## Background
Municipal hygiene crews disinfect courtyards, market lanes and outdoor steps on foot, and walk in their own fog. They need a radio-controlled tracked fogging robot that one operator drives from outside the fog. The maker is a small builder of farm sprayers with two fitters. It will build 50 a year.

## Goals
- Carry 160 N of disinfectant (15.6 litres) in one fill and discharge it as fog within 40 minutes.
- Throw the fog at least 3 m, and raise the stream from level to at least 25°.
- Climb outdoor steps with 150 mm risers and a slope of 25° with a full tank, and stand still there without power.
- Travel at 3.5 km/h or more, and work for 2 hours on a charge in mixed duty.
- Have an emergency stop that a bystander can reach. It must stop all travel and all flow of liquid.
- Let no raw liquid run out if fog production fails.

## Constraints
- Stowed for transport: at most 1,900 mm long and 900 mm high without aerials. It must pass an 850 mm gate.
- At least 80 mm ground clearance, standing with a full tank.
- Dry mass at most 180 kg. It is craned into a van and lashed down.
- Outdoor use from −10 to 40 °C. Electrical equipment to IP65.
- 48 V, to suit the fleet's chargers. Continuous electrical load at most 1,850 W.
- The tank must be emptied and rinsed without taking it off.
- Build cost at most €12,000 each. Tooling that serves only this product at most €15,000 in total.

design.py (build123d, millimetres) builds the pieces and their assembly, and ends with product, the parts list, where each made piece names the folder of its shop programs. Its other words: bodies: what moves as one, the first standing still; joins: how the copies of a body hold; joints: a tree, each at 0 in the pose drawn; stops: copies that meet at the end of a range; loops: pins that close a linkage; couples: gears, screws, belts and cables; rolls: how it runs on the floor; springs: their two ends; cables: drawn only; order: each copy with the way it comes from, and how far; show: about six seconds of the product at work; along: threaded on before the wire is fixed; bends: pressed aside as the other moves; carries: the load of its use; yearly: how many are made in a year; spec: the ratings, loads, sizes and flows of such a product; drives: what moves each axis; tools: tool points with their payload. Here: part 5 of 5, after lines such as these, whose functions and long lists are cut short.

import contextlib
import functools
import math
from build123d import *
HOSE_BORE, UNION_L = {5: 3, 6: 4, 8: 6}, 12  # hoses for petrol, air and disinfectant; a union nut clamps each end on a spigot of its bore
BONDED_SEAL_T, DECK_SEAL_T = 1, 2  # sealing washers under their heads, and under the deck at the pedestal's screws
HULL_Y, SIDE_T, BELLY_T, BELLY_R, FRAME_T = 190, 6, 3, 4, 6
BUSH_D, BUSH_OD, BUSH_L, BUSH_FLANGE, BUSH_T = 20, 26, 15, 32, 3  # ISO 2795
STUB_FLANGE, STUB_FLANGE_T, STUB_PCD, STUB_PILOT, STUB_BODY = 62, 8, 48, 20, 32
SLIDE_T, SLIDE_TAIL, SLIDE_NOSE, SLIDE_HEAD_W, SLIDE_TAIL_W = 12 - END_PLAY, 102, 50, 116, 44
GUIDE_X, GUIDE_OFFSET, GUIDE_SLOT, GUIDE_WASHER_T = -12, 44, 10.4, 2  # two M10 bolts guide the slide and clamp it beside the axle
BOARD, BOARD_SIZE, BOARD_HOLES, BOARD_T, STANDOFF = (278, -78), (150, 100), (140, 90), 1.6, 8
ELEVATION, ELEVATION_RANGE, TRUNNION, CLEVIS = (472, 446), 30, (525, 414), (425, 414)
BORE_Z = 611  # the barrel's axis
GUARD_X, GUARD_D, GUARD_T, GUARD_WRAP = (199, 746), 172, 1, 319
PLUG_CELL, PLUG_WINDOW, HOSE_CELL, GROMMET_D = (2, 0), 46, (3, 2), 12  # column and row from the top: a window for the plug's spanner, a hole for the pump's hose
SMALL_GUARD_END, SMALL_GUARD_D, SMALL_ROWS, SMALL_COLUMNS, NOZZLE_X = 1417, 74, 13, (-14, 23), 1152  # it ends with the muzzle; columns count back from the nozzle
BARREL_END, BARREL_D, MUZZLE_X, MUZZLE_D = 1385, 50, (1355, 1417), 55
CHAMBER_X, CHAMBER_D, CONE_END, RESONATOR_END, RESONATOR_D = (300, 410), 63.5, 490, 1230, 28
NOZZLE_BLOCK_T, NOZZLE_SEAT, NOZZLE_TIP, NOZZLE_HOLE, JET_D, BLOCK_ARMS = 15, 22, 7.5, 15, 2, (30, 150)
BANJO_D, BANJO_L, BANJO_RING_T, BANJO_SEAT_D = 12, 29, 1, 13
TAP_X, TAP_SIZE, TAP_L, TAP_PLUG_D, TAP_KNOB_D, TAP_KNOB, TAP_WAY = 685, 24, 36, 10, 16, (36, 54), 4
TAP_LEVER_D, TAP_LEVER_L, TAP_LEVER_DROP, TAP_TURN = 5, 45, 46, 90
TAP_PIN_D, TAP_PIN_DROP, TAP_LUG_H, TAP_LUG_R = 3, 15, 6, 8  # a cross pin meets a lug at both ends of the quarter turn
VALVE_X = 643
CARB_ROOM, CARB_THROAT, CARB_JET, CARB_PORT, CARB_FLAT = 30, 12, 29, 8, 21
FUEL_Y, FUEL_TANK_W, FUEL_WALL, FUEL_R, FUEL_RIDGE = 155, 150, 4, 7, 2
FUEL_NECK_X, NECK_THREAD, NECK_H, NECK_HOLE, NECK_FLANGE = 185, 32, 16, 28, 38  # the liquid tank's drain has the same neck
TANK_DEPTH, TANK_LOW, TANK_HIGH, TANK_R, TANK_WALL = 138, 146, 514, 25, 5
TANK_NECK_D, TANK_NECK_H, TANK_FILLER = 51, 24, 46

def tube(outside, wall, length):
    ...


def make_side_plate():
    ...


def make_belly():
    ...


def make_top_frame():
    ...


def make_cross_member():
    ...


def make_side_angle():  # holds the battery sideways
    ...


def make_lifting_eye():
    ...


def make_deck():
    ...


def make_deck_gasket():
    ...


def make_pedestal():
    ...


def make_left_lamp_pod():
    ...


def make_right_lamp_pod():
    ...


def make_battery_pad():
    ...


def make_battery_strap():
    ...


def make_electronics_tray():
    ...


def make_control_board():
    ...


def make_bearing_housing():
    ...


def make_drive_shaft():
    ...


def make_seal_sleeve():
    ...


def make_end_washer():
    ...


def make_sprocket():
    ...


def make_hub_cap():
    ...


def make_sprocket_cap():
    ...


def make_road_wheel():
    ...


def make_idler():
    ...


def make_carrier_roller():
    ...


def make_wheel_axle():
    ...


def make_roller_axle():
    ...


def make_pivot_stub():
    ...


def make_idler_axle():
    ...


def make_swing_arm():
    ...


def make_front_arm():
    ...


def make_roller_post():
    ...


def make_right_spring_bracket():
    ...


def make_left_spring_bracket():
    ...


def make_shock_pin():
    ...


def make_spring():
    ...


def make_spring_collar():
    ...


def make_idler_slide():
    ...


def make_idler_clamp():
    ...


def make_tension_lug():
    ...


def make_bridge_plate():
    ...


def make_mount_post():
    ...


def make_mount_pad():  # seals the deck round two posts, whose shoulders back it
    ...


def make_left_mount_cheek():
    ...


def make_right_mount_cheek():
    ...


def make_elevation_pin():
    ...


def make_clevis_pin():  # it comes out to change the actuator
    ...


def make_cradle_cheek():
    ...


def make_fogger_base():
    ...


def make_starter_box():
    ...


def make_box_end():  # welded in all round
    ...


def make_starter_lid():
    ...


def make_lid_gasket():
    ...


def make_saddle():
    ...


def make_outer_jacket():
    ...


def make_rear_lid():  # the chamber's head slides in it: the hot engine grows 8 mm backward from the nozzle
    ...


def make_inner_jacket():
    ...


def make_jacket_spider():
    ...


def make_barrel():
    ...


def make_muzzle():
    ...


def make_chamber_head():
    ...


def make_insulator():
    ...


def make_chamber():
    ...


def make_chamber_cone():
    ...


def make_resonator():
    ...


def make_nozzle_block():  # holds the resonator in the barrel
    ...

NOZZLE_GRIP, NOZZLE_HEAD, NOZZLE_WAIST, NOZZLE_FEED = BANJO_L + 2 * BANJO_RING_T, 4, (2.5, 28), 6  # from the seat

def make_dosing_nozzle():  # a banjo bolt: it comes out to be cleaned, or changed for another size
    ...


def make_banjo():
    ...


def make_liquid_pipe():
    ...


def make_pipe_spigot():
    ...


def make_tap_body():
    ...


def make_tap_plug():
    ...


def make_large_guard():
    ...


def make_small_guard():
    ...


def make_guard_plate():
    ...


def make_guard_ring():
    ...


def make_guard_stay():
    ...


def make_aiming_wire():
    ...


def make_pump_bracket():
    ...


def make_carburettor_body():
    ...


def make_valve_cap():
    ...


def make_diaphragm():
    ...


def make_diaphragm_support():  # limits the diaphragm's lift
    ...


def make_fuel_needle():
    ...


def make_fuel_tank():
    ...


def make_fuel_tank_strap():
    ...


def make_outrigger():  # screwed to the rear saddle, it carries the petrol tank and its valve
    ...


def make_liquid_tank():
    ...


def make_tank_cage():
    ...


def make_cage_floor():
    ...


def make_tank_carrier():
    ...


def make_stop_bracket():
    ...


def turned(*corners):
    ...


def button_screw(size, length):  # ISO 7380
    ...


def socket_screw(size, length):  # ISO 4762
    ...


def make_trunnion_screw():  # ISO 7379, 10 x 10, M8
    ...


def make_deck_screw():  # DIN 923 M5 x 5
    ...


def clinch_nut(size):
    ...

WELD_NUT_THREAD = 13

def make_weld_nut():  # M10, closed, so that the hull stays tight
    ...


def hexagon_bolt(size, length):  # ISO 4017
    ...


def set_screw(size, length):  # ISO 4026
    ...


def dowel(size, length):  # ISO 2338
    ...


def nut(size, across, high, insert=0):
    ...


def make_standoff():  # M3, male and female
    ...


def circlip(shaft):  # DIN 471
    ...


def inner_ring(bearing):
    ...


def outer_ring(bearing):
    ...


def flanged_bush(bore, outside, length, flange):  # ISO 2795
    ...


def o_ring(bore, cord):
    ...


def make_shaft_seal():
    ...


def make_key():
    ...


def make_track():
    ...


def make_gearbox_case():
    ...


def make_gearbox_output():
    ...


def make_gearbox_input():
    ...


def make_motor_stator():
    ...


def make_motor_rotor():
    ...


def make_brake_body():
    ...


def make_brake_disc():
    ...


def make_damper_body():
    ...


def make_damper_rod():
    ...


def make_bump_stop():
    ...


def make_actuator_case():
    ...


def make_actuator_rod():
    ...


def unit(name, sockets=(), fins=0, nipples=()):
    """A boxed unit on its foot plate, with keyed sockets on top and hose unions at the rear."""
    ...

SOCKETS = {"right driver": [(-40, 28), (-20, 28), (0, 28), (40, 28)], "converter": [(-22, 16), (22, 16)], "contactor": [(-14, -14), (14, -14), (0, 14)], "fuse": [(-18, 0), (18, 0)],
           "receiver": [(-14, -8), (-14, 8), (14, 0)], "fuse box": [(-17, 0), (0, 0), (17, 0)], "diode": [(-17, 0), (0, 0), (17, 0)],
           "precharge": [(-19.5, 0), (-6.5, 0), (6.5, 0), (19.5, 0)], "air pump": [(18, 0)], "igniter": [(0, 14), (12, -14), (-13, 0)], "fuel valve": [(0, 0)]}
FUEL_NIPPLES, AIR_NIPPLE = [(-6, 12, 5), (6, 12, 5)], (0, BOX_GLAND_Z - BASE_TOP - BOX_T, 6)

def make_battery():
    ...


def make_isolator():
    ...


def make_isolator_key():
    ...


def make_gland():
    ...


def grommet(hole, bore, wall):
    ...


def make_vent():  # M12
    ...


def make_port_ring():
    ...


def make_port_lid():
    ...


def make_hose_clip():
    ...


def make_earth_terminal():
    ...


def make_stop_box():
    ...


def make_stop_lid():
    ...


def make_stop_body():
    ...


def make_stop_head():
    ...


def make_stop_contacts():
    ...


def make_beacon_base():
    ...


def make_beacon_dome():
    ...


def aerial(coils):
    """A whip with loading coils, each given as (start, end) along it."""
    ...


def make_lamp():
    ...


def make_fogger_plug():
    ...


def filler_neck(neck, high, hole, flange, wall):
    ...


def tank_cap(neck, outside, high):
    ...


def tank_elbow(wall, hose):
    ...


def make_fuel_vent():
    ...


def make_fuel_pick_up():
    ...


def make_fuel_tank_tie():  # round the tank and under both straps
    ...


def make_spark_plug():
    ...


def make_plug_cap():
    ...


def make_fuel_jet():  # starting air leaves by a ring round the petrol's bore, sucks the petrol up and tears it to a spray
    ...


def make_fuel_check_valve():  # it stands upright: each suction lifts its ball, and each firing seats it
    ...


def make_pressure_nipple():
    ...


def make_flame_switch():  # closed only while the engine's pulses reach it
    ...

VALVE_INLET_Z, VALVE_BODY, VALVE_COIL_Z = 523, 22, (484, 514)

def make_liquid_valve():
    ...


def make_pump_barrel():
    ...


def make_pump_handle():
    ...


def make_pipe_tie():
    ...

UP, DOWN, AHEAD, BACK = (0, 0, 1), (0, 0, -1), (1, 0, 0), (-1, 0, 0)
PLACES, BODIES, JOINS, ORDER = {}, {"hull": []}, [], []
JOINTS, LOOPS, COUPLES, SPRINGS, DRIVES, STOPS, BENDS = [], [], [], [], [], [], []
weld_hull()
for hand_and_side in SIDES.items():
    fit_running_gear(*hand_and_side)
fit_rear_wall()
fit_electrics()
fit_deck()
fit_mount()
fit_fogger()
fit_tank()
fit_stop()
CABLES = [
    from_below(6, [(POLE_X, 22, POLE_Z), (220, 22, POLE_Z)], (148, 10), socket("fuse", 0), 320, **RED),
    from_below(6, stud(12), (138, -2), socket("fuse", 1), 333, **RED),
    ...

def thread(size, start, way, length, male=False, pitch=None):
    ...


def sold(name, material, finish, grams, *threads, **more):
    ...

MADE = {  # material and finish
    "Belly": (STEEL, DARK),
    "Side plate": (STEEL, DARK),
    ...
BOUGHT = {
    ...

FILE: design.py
    "Pump screw": sold("socket set screw M10 x 12 with a soft nylon pad", "stainless steel", "stainless steel", 5, thread(10, (0, 0, 0), DOWN, 12, True)),
    "Collar screw": {"bought": "ISO4026 M4x6"},
    "Button screw M3x6, thread lock": {"bought": "ISO7380 M3x6"},
    "Button screw M4x8, thread lock": {"bought": "ISO7380 M4x8"},
    "Button screw M4x8, nylon patch": {"bought": "ISO7380 M4x8"},
    "Button screw M4x12, thread lock": {"bought": "ISO7380 M4x12"},
    "Button screw M4x16, thread lock": {"bought": "ISO7380 M4x16"},
    "Button screw M5x8, thread lock": {"bought": "ISO7380 M5x8"},
    "Button screw M5x10, thread lock": {"bought": "ISO7380 M5x10"},
    "Button screw M5x12, thread lock": {"bought": "ISO7380 M5x12"},
    "Button screw M6x12, thread lock": {"bought": "ISO7380 M6x12"},
    "Button screw M6x16, thread lock": {"bought": "ISO7380 M6x16"},
    "Button screw M8x20, thread lock": {"bought": "ISO7380 M8x20"},
    "Button screw M8x25, thread lock": {"bought": "ISO7380 M8x25"},
    "Button screw M5x16": {"bought": "ISO7380 M5x16"},
    "Deck screw": sold("slotted pan head screw with shoulder DIN 923 M5 x 5, stainless, with nylon patch", "stainless steel", "stainless steel", 4, thread(5, (0, 0, -1.2), DOWN, 5.8, True)),
    "Socket screw M4x20, thread lock": {"bought": "ISO4762 M4x20"},
    "Socket screw M4x45, thread lock": {"bought": "ISO4762 M4x45"},
    "Socket screw M6x16, thread lock": {"bought": "ISO4762 M6x16"},
    "Socket screw M6x20, thread lock": {"bought": "ISO4762 M6x20"},
    "Socket screw M6x25, thread lock": {"bought": "ISO4762 M6x25"},
    "Socket screw M8x30, thread lock": {"bought": "ISO4762 M8x30"},
    "Socket screw M4x70": {"bought": "ISO4762 M4x70"},
    "Lock nut M5": {"bought": "ISO7040 M5"},
    "Needle nut": {"bought": "ISO4035 M6"},
    "Lock nut M12": sold("hex lock nut M12x1.5, 17 across flats, 5 high", "brass", "nickel", 6, thread(12, (0, 0, 0), UP, 5, pitch=1.5)),
    "Lock nut M16": sold("hex lock nut M16x1.5, 22 across flats, 5 high", "brass", "nickel", 9, thread(16, (0, 0, 0), UP, 5, pitch=1.5)),
    "Lock nut M22": sold("hex lock nut M22x1.5, 27 across flats, 6 high", "brass", "nickel", 13, thread(22, (0, 0, 0), UP, 6, pitch=1.5)),
    "Lock nut M24": sold("hex lock nut M24x1.5, 30 across flats, 6 high", "brass", "nickel", 17, thread(24, (0, 0, 0), UP, 6, pitch=1.5)),
    "Clinch nut M3": {"bought": "CLINCH M3"},
    "Clinch nut M4": {"bought": "CLINCH M4"},
    "Clinch nut M5": {"bought": "CLINCH M5"},
    "Clinch nut M6": {"bought": "CLINCH M6"},
    "Weld nut": sold("closed hexagon weld nut M10, 17 across flats, 18 high", "mild steel", "bright steel", 18, thread(10, (0, 0, -1.1), UP, WELD_NUT_THREAD + 1.1)),
    "Standoff": sold("brass pillar M3 x 8 with 6 mm stud, 5.5 across flats", "brass", "brass", 2, thread(3, (0, 0, 0), DOWN, 6, True), thread(3, (0, 0, STANDOFF), DOWN, 6)),
    "Lamp grommet": sold("push-in rubber grommet with a tapered lip, 12 mm hole, 3.5 mm bore, 6 mm wall", "rubber", "black rubber", 1, flexible=True),
    "Guard grommet": sold("push-in rubber grommet with a tapered lip, 12 mm hole, 8 mm bore, 1 mm wall", "rubber", "black rubber", 1, flexible=True),
}
FOLDERS = {"Front road wheel": "road_wheel", "Combustion chamber": "chamber"}
MORE = {
    "Idler slide": {"threads": [thread(8, (SLIDE_NOSE, 0, SLIDE_T / 2), BACK, SLIDE_NOSE - STUB_PILOT / 2)]},
    "Nozzle block": {"threads": [thread(8, (0, -NOZZLE_SEAT, 0), (0, 1, 0), NOZZLE_SEAT - RESONATOR_D / 2)]},
    "Dosing nozzle": {"threads": [thread(8, (0, 0, -NOZZLE_TIP), UP, NOZZLE_TIP + NOZZLE_WAIST[0], True)]},
    "Carburettor body": {"threads": [thread(6, (0, CARB_FLAT, CARB_JET), (0, -1, 0), 15)]},
    "Fuel needle": {"threads": [thread(6, (0, 0, 8), UP, 20, True)]},
    "Diaphragm": {"flexible": True},
}

if __name__ == "__main__":
    assembly = Compound(children=[
        *[at * piece for piece in [make_belly()] for at in PLACES["Belly"]],  # Belly
        *[at * piece for piece in [make_side_plate()] for at in PLACES["Side plate"]],  # Side plate
        *[at * piece for piece in [make_cross_member()] for at in PLACES["Cross member"]],  # Cross member
        *[at * piece for piece in [make_side_angle()] for at in PLACES["Side angle"]],  # Side angle
        *[at * piece for piece in [make_top_frame()] for at in PLACES["Top frame"]],  # Top frame
        *[at * piece for piece in [make_lifting_eye()] for at in PLACES["Lifting eye"]],  # Lifting eye
        *[at * piece for piece in [make_drive_shaft()] for at in PLACES["Drive shaft"]],  # Drive shaft
        *[at * piece for piece in [make_bearing_housing()] for at in PLACES["Bearing housing"]],  # Bearing housing
        *[at * piece for piece in [make_seal_sleeve()] for at in PLACES["Seal sleeve"]],  # Seal sleeve
        *[at * piece for piece in [make_end_washer()] for at in PLACES["End washer"]],  # End washer
        *[at * piece for piece in [make_sprocket()] for at in PLACES["Sprocket"]],  # Sprocket
        *[at * piece for piece in [make_sprocket_cap()] for at in PLACES["Sprocket cap"]],  # Sprocket cap
        *[at * piece for piece in [make_hub_cap()] for at in PLACES["Hub cap"]],  # Hub cap
        *[at * piece for piece in [make_roller_post()] for at in PLACES["Roller post"]],  # Roller post
        *[at * piece for piece in [make_roller_axle()] for at in PLACES["Roller axle"]],  # Roller axle
        *[at * piece for piece in [make_carrier_roller()] for at in PLACES["Carrier roller"]],  # Carrier roller
        *[at * piece for piece in [make_pivot_stub()] for at in PLACES["Pivot stub"]],  # Pivot stub
        *[at * piece for piece in [make_idler_slide()] for at in PLACES["Idler slide"]],  # Idler slide
        *[at * piece for piece in [make_idler_axle()] for at in PLACES["Idler axle"]],  # Idler axle
        *[at * piece for piece in [make_tension_lug()] for at in PLACES["Tension lug"]],  # Tension lug
        *[at * piece for piece in [make_idler_clamp()] for at in PLACES["Idler clamp"]],  # Idler clamp
        *[at * piece for piece in [make_idler()] for at in PLACES["Idler"]],  # Idler
        *[at * piece for piece in [make_right_spring_bracket()] for at in PLACES["Right spring bracket"]],  # Right spring bracket
        *[at * piece for piece in [make_left_spring_bracket()] for at in PLACES["Left spring bracket"]],  # Left spring bracket
        *[at * piece for piece in [make_swing_arm()] for at in PLACES["Swing arm"]],  # Swing arm
        *[at * piece for piece in [make_front_arm()] for at in PLACES["Front arm"]],  # Front arm
        *[at * piece for piece in [make_wheel_axle()] for at in PLACES["Wheel axle"]],  # Wheel axle
        *[at * piece for piece in [make_shock_pin()] for at in PLACES["Shock pin"]],  # Shock pin
        *[at * piece for piece in [make_spring()] for at in PLACES["Spring"]],  # Spring
        *[at * piece for piece in [make_spring_collar()] for at in PLACES["Spring collar"]],  # Spring collar
        *[at * piece for piece in [make_road_wheel()] for at in PLACES["Road wheel"]],  # Road wheel
        *[at * piece for piece in [make_road_wheel()] for at in PLACES["Front road wheel"]],  # Front road wheel
        *[at * piece for piece in [make_battery_pad()] for at in PLACES["Battery pad"]],  # Battery pad
        *[at * piece for piece in [make_battery_strap()] for at in PLACES["Battery strap"]],  # Battery strap
        *[at * piece for piece in [make_electronics_tray()] for at in PLACES["Electronics tray"]],  # Electronics tray
        *[at * piece for piece in [make_control_board()] for at in PLACES["Control board"]],  # Control board
        *[at * piece for piece in [make_bridge_plate()] for at in PLACES["Bridge plate"]],  # Bridge plate
        *[at * piece for piece in [make_mount_post()] for at in PLACES["Mount post"]],  # Mount post
        *[at * piece for piece in [make_deck_gasket()] for at in PLACES["Deck gasket"]],  # Deck gasket
        *[at * piece for piece in [make_deck()] for at in PLACES["Deck"]],  # Deck
        *[at * piece for piece in [make_pedestal()] for at in PLACES["Pedestal"]],  # Pedestal
        *[at * piece for piece in [make_right_lamp_pod()] for at in PLACES["Right lamp pod"]],  # Right lamp pod
        *[at * piece for piece in [make_left_lamp_pod()] for at in PLACES["Left lamp pod"]],  # Left lamp pod
        *[at * piece for piece in [make_mount_pad()] for at in PLACES["Mount pad"]],  # Mount pad
        *[at * piece for piece in [make_right_mount_cheek()] for at in PLACES["Right mount cheek"]],  # Right mount cheek
        *[at * piece for piece in [make_left_mount_cheek()] for at in PLACES["Left mount cheek"]],  # Left mount cheek
        *[at * piece for piece in [make_cradle_cheek()] for at in PLACES["Cradle cheek"]],  # Cradle cheek
        *[at * piece for piece in [make_elevation_pin()] for at in PLACES["Elevation pin"]],  # Elevation pin
        *[at * piece for piece in [make_clevis_pin()] for at in PLACES["Clevis pin"]],  # Clevis pin
        *[at * piece for piece in [make_fogger_base()] for at in PLACES["Fogger base"]],  # Fogger base
        *[at * piece for piece in [make_starter_box()] for at in PLACES["Starter box"]],  # Starter box
        *[at * piece for piece in [make_starter_lid()] for at in PLACES["Starter lid"]],  # Starter lid
        *[at * piece for piece in [make_box_end()] for at in PLACES["Box end"]],  # Box end
        *[at * piece for piece in [make_lid_gasket()] for at in PLACES["Lid gasket"]],  # Lid gasket
        *[at * piece for piece in [make_chamber_head()] for at in PLACES["Chamber head"]],  # Chamber head
        *[at * piece for piece in [make_chamber()] for at in PLACES["Combustion chamber"]],  # Combustion chamber
        *[at * piece for piece in [make_chamber_cone()] for at in PLACES["Chamber cone"]],  # Chamber cone
        *[at * piece for piece in [make_resonator()] for at in PLACES["Resonator"]],  # Resonator
        *[at * piece for piece in [make_nozzle_block()] for at in PLACES["Nozzle block"]],  # Nozzle block
        *[at * piece for piece in [make_barrel()] for at in PLACES["Barrel"]],  # Barrel
        *[at * piece for piece in [make_jacket_spider()] for at in PLACES["Jacket spider"]],  # Jacket spider
        *[at * piece for piece in [make_inner_jacket()] for at in PLACES["Inner jacket"]],  # Inner jacket
        *[at * piece for piece in [make_outer_jacket()] for at in PLACES["Outer jacket"]],  # Outer jacket
        *[at * piece for piece in [make_saddle()] for at in PLACES["Saddle"]],  # Saddle
        *[at * piece for piece in [make_rear_lid()] for at in PLACES["Rear lid"]],  # Rear lid
        *[at * piece for piece in [make_muzzle()] for at in PLACES["Muzzle"]],  # Muzzle
        *[at * piece for piece in [make_insulator()] for at in PLACES["Insulator"]],  # Insulator
        *[at * piece for piece in [make_valve_cap()] for at in PLACES["Valve cap"]],  # Valve cap
        *[at * piece for piece in [make_diaphragm()] for at in PLACES["Diaphragm"]],  # Diaphragm
        *[at * piece for piece in [make_diaphragm_support()] for at in PLACES["Diaphragm support"]],  # Diaphragm support
        *[at * piece for piece in [make_carburettor_body()] for at in PLACES["Carburettor body"]],  # Carburettor body
        *[at * piece for piece in [make_fuel_needle()] for at in PLACES["Fuel needle"]],  # Fuel needle
        *[at * piece for piece in [make_large_guard()] for at in PLACES["Large guard"]],  # Large guard
        *[at * piece for piece in [make_guard_plate()] for at in PLACES["Guard plate"]],  # Guard plate
        *[at * piece for piece in [make_small_guard()] for at in PLACES["Small guard"]],  # Small guard
        *[at * piece for piece in [make_guard_ring()] for at in PLACES["Guard ring"]],  # Guard ring
        *[at * piece for piece in [make_guard_stay()] for at in PLACES["Guard stay"]],  # Guard stay
        *[at * piece for piece in [make_aiming_wire()] for at in PLACES["Aiming wire"]],  # Aiming wire
        *[at * piece for piece in [make_dosing_nozzle()] for at in PLACES["Dosing nozzle"]],  # Dosing nozzle
        *[at * piece for piece in [make_tap_body()] for at in PLACES["Tap body"]],  # Tap body
        *[at * piece for piece in [make_tap_plug()] for at in PLACES["Tap plug"]],  # Tap plug
        *[at * piece for piece in [make_liquid_pipe()] for at in PLACES["Liquid pipe"]],  # Liquid pipe
        *[at * piece for piece in [make_banjo()] for at in PLACES["Banjo"]],  # Banjo
        *[at * piece for piece in [make_pipe_spigot()] for at in PLACES["Pipe spigot"]],  # Pipe spigot
        *[at * piece for piece in [make_pump_bracket()] for at in PLACES["Pump bracket"]],  # Pump bracket
        *[at * piece for piece in [make_fuel_tank()] for at in PLACES["Fuel tank"]],  # Fuel tank
        *[at * piece for piece in [make_fuel_tank_strap()] for at in PLACES["Fuel tank strap"]],  # Fuel tank strap
        *[at * piece for piece in [make_outrigger()] for at in PLACES["Outrigger"]],  # Outrigger
        *[at * piece for piece in [make_tank_carrier()] for at in PLACES["Tank carrier"]],  # Tank carrier
        *[at * piece for piece in [make_tank_cage()] for at in PLACES["Tank cage"]],  # Tank cage
        *[at * piece for piece in [make_cage_floor()] for at in PLACES["Cage floor"]],  # Cage floor
        *[at * piece for piece in [make_liquid_tank()] for at in PLACES["Liquid tank"]],  # Liquid tank
        *[at * piece for piece in [make_stop_bracket()] for at in PLACES["Stop bracket"]],  # Stop bracket
        *[at * piece for piece in [make_track()] for at in PLACES["Track"]],  # Track
        *[at * piece for piece in [make_gearbox_case()] for at in PLACES["Gearbox case"]],  # Gearbox case
        *[at * piece for piece in [make_gearbox_output()] for at in PLACES["Gearbox output"]],  # Gearbox output
        *[at * piece for piece in [make_gearbox_input()] for at in PLACES["Gearbox input"]],  # Gearbox input
        *[at * piece for piece in [make_motor_stator()] for at in PLACES["Motor stator"]],  # Motor stator
        *[at * piece for piece in [make_motor_rotor()] for at in PLACES["Motor rotor"]],  # Motor rotor
        *[at * piece for piece in [make_brake_body()] for at in PLACES["Brake body"]],  # Brake body
        *[at * piece for piece in [make_brake_disc()] for at in PLACES["Brake disc"]],  # Brake disc
        *[at * piece for piece in [make_damper_body()] for at in PLACES["Damper body"]],  # Damper body
        *[at * piece for piece in [make_damper_rod()] for at in PLACES["Damper rod"]],  # Damper rod
        *[at * piece for piece in [make_bump_stop()] for at in PLACES["Bump stop"]],  # Bump stop
        *[at * piece for piece in [make_actuator_case()] for at in PLACES["Actuator case"]],  # Actuator case
        *[at * piece for piece in [make_actuator_rod()] for at in PLACES["Actuator rod"]],  # Actuator rod
        *[at * piece for piece in [make_battery()] for at in PLACES["Battery"]],  # Battery
        *[at * piece for piece in [unit("right driver", SOCKETS["right driver"], fins=11)] for at in PLACES["Motor driver"]],  # Motor driver
        *[at * piece for piece in [unit("converter", SOCKETS["converter"], fins=6)] for at in PLACES["Converter"]],  # Converter
        *[at * piece for piece in [unit("contactor", SOCKETS["contactor"])] for at in PLACES["Contactor"]],  # Contactor
        *[at * piece for piece in [unit("precharge", SOCKETS["precharge"])] for at in PLACES["Precharge unit"]],  # Precharge unit
        *[at * piece for piece in [unit("fuse", SOCKETS["fuse"])] for at in PLACES["Fuse holder"]],  # Fuse holder
        *[at * piece for piece in [unit("fuse box", SOCKETS["fuse box"])] for at in PLACES["Fuse box"]],  # Fuse box
        *[at * piece for piece in [unit("diode", SOCKETS["diode"])] for at in PLACES["Charging diode"]],  # Charging diode
        *[at * piece for piece in [unit("receiver", SOCKETS["receiver"])] for at in PLACES["Radio receiver"]],  # Radio receiver
        *[at * piece for piece in [unit("air pump", SOCKETS["air pump"], nipples=[AIR_NIPPLE])] for at in PLACES["Starting air pump"]],  # Starting air pump
        *[at * piece for piece in [unit("igniter", SOCKETS["igniter"])] for at in PLACES["Igniter"]],  # Igniter
        *[at * piece for piece in [make_earth_terminal()] for at in PLACES["Earth terminal"]],  # Earth terminal
        *[at * piece for piece in [unit("fuel valve", SOCKETS["fuel valve"], nipples=FUEL_NIPPLES)] for at in PLACES["Fuel valve"]],  # Fuel valve
        *[at * piece for piece in [make_flame_switch()] for at in PLACES["Flame switch"]],  # Flame switch
        *[at * piece for piece in [make_liquid_valve()] for at in PLACES["Liquid valve"]],  # Liquid valve
        *[at * piece for piece in [make_isolator()] for at in PLACES["Isolator"]],  # Isolator
        *[at * piece for piece in [make_isolator_key()] for at in PLACES["Isolator key"]],  # Isolator key
        *[at * piece for piece in [turned((0, -28), (20, -28), (20, -14), (24, -14, 0.7), (24, 0), (32, 0), (32, 12, 2), (0, 12))] for at in PLACES["Charging socket"]],  # Charging socket
        *[at * piece for piece in [make_vent()] for at in PLACES["Breather"]],  # Breather
        *[at * piece for piece in [make_vent()] for at in PLACES["Hull drain"]],  # Hull drain
        *[at * piece for piece in [make_port_ring()] for at in PLACES["Service port"]],  # Service port
        *[at * piece for piece in [make_port_lid()] for at in PLACES["Service lid"]],  # Service lid
        *[at * piece for piece in [make_hose_clip()] for at in PLACES["Hose clip"]],  # Hose clip
        *[at * piece for piece in [make_stop_box()] for at in PLACES["Stop button box"]],  # Stop button box
        *[at * piece for piece in [make_stop_lid()] for at in PLACES["Stop button lid"]],  # Stop button lid
        *[at * piece for piece in [make_stop_body()] for at in PLACES["Stop button body"]],  # Stop button body
        *[at * piece for piece in [make_stop_head()] for at in PLACES["Stop button head"]],  # Stop button head
        *[at * piece for piece in [tube(29, 3.5, 6)] for at in PLACES["Stop button nut"]],  # Stop button nut
        *[at * piece for piece in [make_stop_contacts()] for at in PLACES["Stop button contacts"]],  # Stop button contacts
        *[at * piece for piece in [make_beacon_base()] for at in PLACES["Beacon base"]],  # Beacon base
        *[at * piece for piece in [make_beacon_dome()] for at in PLACES["Beacon dome"]],  # Beacon dome
        *[at * piece for piece in [aerial([(67, 82), (195, 229), (459, 504)])] for at in PLACES["Control aerial"]],  # Control aerial
        *[at * piece for piece in [aerial([(403, 444)])] for at in PLACES["Telemetry aerial"]],  # Telemetry aerial
        *[at * piece for piece in [make_lamp()] for at in PLACES["Head lamp"]],  # Head lamp
        *[at * piece for piece in [make_fogger_plug()] for at in PLACES["Fogger plug"]],  # Fogger plug
        *[at * piece for piece in [make_gland()] for at in PLACES["Cable gland"]],  # Cable gland
        *[at * piece for piece in [make_gland()] for at in PLACES["Twin cable gland"]],  # Twin cable gland
        *[at * piece for piece in [make_spark_plug()] for at in PLACES["Spark plug"]],  # Spark plug
        *[at * piece for piece in [make_plug_cap()] for at in PLACES["Plug cap"]],  # Plug cap
        *[at * piece for piece in [make_fuel_jet()] for at in PLACES["Fuel jet"]],  # Fuel jet
        *[at * piece for piece in [make_fuel_check_valve()] for at in PLACES["Fuel check valve"]],  # Fuel check valve
        *[at * piece for piece in [make_pressure_nipple()] for at in PLACES["Pressure nipple"]],  # Pressure nipple
        *[at * piece for piece in [tube(12, 1.9, BANJO_RING_T)] for at in PLACES["Sealing ring"]],  # Sealing ring
        *[at * piece for piece in [make_pump_barrel()] for at in PLACES["Pump barrel"]],  # Pump barrel
        *[at * piece for piece in [make_pump_handle()] for at in PLACES["Pump handle"]],  # Pump handle
        *[at * piece for piece in [make_pipe_tie()] for at in PLACES["Pipe tie"]],  # Pipe tie
        *[at * piece for piece in [make_fuel_tank_tie()] for at in PLACES["Fuel tank tie"]],  # Fuel tank tie
        *[at * piece for piece in [filler_neck(TANK_NECK_D, TANK_NECK_H, TANK_FILLER, 62, TANK_WALL)] for at in PLACES["Tank neck"]],  # Tank neck
        *[at * piece for piece in [filler_neck(NECK_THREAD, NECK_H, NECK_HOLE, NECK_FLANGE, TANK_WALL)] for at in PLACES["Drain neck"]],  # Drain neck
        *[at * piece for piece in [filler_neck(NECK_THREAD, NECK_H, NECK_HOLE, NECK_FLANGE, FUEL_WALL)] for at in PLACES["Fuel neck"]],  # Fuel neck
        *[at * piece for piece in [tank_cap(TANK_NECK_D, 58, 20)] for at in PLACES["Tank cap"]],  # Tank cap
        *[at * piece for piece in [tank_cap(NECK_THREAD, 40, 15)] for at in PLACES["Drain cap"]],  # Drain cap
        *[at * piece for piece in [tank_cap(NECK_THREAD, 40, 15)] for at in PLACES["Fuel cap"]],  # Fuel cap
        *[at * piece for piece in [tank_elbow(TANK_WALL, 8)] for at in PLACES["Tank outlet"]],  # Tank outlet
        *[at * piece for piece in [tank_elbow(TANK_WALL + 1, 6)] for at in PLACES["Tank air inlet"]],  # Tank air inlet
        *[at * piece for piece in [tank_elbow(FUEL_WALL, 5)] for at in PLACES["Fuel outlet"]],  # Fuel outlet

        *[at * piece for piece in [make_fuel_vent()] for at in PLACES["Fuel tank vent"]],  # Fuel tank vent
        *[at * piece for piece in [make_fuel_pick_up()] for at in PLACES["Fuel pick-up"]],  # Fuel pick-up
        *[at * piece for piece in [inner_ring("6205")] for at in PLACES["Bearing 6205 inner ring"]],  # Bearing 6205 inner ring
        *[at * piece for piece in [outer_ring("6205")] for at in PLACES["Bearing 6205 outer ring"]],  # Bearing 6205 outer ring
        *[at * piece for piece in [inner_ring("6203")] for at in PLACES["Bearing 6203 inner ring"]],  # Bearing 6203 inner ring
        *[at * piece for piece in [outer_ring("6203")] for at in PLACES["Bearing 6203 outer ring"]],  # Bearing 6203 outer ring
        *[at * piece for piece in [inner_ring("6001")] for at in PLACES["Bearing 6001 inner ring"]],  # Bearing 6001 inner ring
        *[at * piece for piece in [outer_ring("6001")] for at in PLACES["Bearing 6001 outer ring"]],  # Bearing 6001 outer ring
        *[at * piece for piece in [flanged_bush(BUSH_D, BUSH_OD, BUSH_L, BUSH_FLANGE)] for at in PLACES["Pivot bush"]],  # Pivot bush
        *[at * piece for piece in [flanged_bush(12, 18, 12, 24)] for at in PLACES["Elevation bush"]],  # Elevation bush
        *[at * piece for piece in [make_shaft_seal()] for at in PLACES["Shaft seal"]],  # Shaft seal
        *[at * piece for piece in [o_ring(98, 2)] for at in PLACES["Housing O-ring"]],  # Housing O-ring
        *[at * piece for piece in [o_ring(28, 2)] for at in PLACES["Stub O-ring"]],  # Stub O-ring
        *[at * piece for piece in [tube(14, 2.65, BONDED_SEAL_T)] for at in PLACES["Bonded seal"]],  # Bonded seal
        *[at * piece for piece in [tube(16, 5.35, DECK_SEAL_T)] for at in PLACES["Sealing washer"]],  # Sealing washer
        *[at * piece for piece in [o_ring(7.5, 1.5)] for at in PLACES["Tap O-ring"]],  # Tap O-ring
        *[at * piece for piece in [o_ring(5.5, 1.5)] for at in PLACES["Tap stem O-ring"]],  # Tap stem O-ring
        *[at * piece for piece in [o_ring(22, 2)] for at in PLACES["Carburettor O-ring"]],  # Carburettor O-ring
        *[at * piece for piece in [make_key()] for at in PLACES["Key"]],  # Key
        *[at * piece for piece in [circlip(8)] for at in PLACES["Circlip 8"]],  # Circlip 8
        *[at * piece for piece in [circlip(10)] for at in PLACES["Circlip 10"]],  # Circlip 10
        *[at * piece for piece in [circlip(12)] for at in PLACES["Circlip 12"]],  # Circlip 12
        *[at * piece for piece in [circlip(17)] for at in PLACES["Circlip 17"]],  # Circlip 17
        *[at * piece for piece in [circlip(20)] for at in PLACES["Circlip 20"]],  # Circlip 20
        *[at * piece for piece in [dowel(TAP_LEVER_D, TAP_LEVER_L)] for at in PLACES["Tap lever"]],  # Tap lever
        *[at * piece for piece in [dowel(TAP_PIN_D, TAP_SIZE)] for at in PLACES["Tap stop pin"]],  # Tap stop pin
        *[at * piece for piece in [hexagon_bolt(10, 30)] for at in PLACES["Guide screw"]],  # Guide screw
        *[at * piece for piece in [tube(20, 4.75, GUIDE_WASHER_T)] for at in PLACES["Guide washer"]],  # Guide washer
        *[at * piece for piece in [set_screw(10, 50)] for at in PLACES["Clamp stud"]],  # Clamp stud
        *[at * piece for piece in [make_trunnion_screw()] for at in PLACES["Trunnion screw"]],  # Trunnion screw
        *[at * piece for piece in [hexagon_bolt(8, 60)] for at in PLACES["Tension screw"]],  # Tension screw
        *[at * piece for piece in [nut(8, 13, 4)] for at in PLACES["Tension nut"]],  # Tension nut
        *[at * piece for piece in [set_screw(10, 12)] for at in PLACES["Pump screw"]],  # Pump screw
        *[at * piece for piece in [set_screw(4, 6)] for at in PLACES["Collar screw"]],  # Collar screw
        *[at * piece for piece in [button_screw(3, 6)] for at in PLACES["Button screw M3x6, thread lock"]],  # Button screw M3x6, thread lock
        *[at * piece for piece in [button_screw(4, 8)] for at in PLACES["Button screw M4x8, thread lock"]],  # Button screw M4x8, thread lock
        *[at * piece for piece in [button_screw(4, 8)] for at in PLACES["Button screw M4x8, nylon patch"]],  # Button screw M4x8, nylon patch
        *[at * piece for piece in [button_screw(4, 12)] for at in PLACES["Button screw M4x12, thread lock"]],  # Button screw M4x12, thread lock
        *[at * piece for piece in [button_screw(4, 16)] for at in PLACES["Button screw M4x16, thread lock"]],  # Button screw M4x16, thread lock
        *[at * piece for piece in [button_screw(5, 8)] for at in PLACES["Button screw M5x8, thread lock"]],  # Button screw M5x8, thread lock
        *[at * piece for piece in [button_screw(5, 10)] for at in PLACES["Button screw M5x10, thread lock"]],  # Button screw M5x10, thread lock
        *[at * piece for piece in [button_screw(5, 12)] for at in PLACES["Button screw M5x12, thread lock"]],  # Button screw M5x12, thread lock
        *[at * piece for piece in [button_screw(6, 12)] for at in PLACES["Button screw M6x12, thread lock"]],  # Button screw M6x12, thread lock
        *[at * piece for piece in [button_screw(6, 16)] for at in PLACES["Button screw M6x16, thread lock"]],  # Button screw M6x16, thread lock
        *[at * piece for piece in [button_screw(8, 20)] for at in PLACES["Button screw M8x20, thread lock"]],  # Button screw M8x20, thread lock
        *[at * piece for piece in [button_screw(8, 25)] for at in PLACES["Button screw M8x25, thread lock"]],  # Button screw M8x25, thread lock
        *[at * piece for piece in [button_screw(5, 16)] for at in PLACES["Button screw M5x16"]],  # Button screw M5x16
        *[at * piece for piece in [make_deck_screw()] for at in PLACES["Deck screw"]],  # Deck screw
        *[at * piece for piece in [socket_screw(4, 20)] for at in PLACES["Socket screw M4x20, thread lock"]],  # Socket screw M4x20, thread lock
        *[at * piece for piece in [socket_screw(4, 45)] for at in PLACES["Socket screw M4x45, thread lock"]],  # Socket screw M4x45, thread lock
        *[at * piece for piece in [socket_screw(6, 16)] for at in PLACES["Socket screw M6x16, thread lock"]],  # Socket screw M6x16, thread lock
        *[at * piece for piece in [socket_screw(6, 20)] for at in PLACES["Socket screw M6x20, thread lock"]],  # Socket screw M6x20, thread lock
        *[at * piece for piece in [socket_screw(6, 25)] for at in PLACES["Socket screw M6x25, thread lock"]],  # Socket screw M6x25, thread lock
        *[at * piece for piece in [socket_screw(8, 30)] for at in PLACES["Socket screw M8x30, thread lock"]],  # Socket screw M8x30, thread lock
        *[at * piece for piece in [socket_screw(4, 70)] for at in PLACES["Socket screw M4x70"]],  # Socket screw M4x70
        *[at * piece for piece in [nut(5, 8, 4.7, insert=1.5)] for at in PLACES["Lock nut M5"]],  # Lock nut M5
        *[at * piece for piece in [nut(6, 10, 3)] for at in PLACES["Needle nut"]],  # Needle nut
        *[at * piece for piece in [nut(12, 17, 5)] for at in PLACES["Lock nut M12"]],  # Lock nut M12
        *[at * piece for piece in [nut(16, 22, 5)] for at in PLACES["Lock nut M16"]],  # Lock nut M16
        *[at * piece for piece in [nut(22, 27, 6)] for at in PLACES["Lock nut M22"]],  # Lock nut M22
        *[at * piece for piece in [nut(24, 30, 6)] for at in PLACES["Lock nut M24"]],  # Lock nut M24
        *[at * piece for piece in [clinch_nut(3)] for at in PLACES["Clinch nut M3"]],  # Clinch nut M3
        *[at * piece for piece in [clinch_nut(4)] for at in PLACES["Clinch nut M4"]],  # Clinch nut M4
        *[at * piece for piece in [clinch_nut(5)] for at in PLACES["Clinch nut M5"]],  # Clinch nut M5
        *[at * piece for piece in [clinch_nut(6)] for at in PLACES["Clinch nut M6"]],  # Clinch nut M6
        *[at * piece for piece in [make_weld_nut()] for at in PLACES["Weld nut"]],  # Weld nut
        *[at * piece for piece in [make_standoff()] for at in PLACES["Standoff"]],  # Standoff
        *[at * piece for piece in [grommet(GROMMET_D, 3.5, FRAME_T)] for at in PLACES["Lamp grommet"]],  # Lamp grommet
        *[at * piece for piece in [grommet(GROMMET_D, 8, GUARD_T)] for at in PLACES["Guard grommet"]],  # Guard grommet
    ])

product = {
    "name": "Tracked disinfection fogging robot",
    "yearly": 50,
    "pieces": {**{name: {"folder": FOLDERS.get(name, name.lower().replace(" ", "_")), "material": material, "finish": finish, **MORE.get(name, {})}
                  for name, (material, finish) in MADE.items()}, **BOUGHT},
    "bodies": BODIES, "joins": JOINS, "joints": JOINTS, "stops": STOPS, "loops": LOOPS, "couples": COUPLES, "springs": SPRINGS, "bends": BENDS, "drives": DRIVES,
    "rolls": {"along": [1, 0, 0], "wheels": []},  # it runs on its tracks, which the sprockets drive: no wheel touches the floor
    "tools": [{"on": "Muzzle-1", "at": [MUZZLE_X[1], 0, BORE_Z], "payload_kg": 0}],
    "carries": [{"on": ["Cage floor-1"], "newtons": 160}],  # a full tank, 15.6 litres
    "cables": CABLES,
    "order": ORDER,
    "show": [
        {"move": {"tap": TAP_TURN}, "seconds": 0.5},
        {"move": {"roll": 700, "right drive": 360, "left drive": 360}, "seconds": 2.5},
        {"move": {"elevation": ELEVATION_RANGE}, "seconds": 1.5},
        {"light": True, "seconds": 0.5},
        {"move": {"roll": 1050, "right drive": 540, "left drive": 540, "elevation": 10}, "seconds": 1.5},
    ],
    "spec": {"grams": 150000,
             "volts": 48, "watts": 1850, "ip": 65, "run_hours": 2, "use": "outdoor", "celsius": [-10, 40],
             "flows": [{"of": "disinfectant", "bar": 0.4, "in": [VALVE_X, VALVE_BODY / 2 + UNION_L - 2, VALVE_INLET_Z], "out": [NOZZLE_X, 0, BORE_Z - NOZZLE_SEAT + 5],
                        "open": {"tap": TAP_TURN}, "shut": {"tap": 0}, "bore": JET_D}]},
}
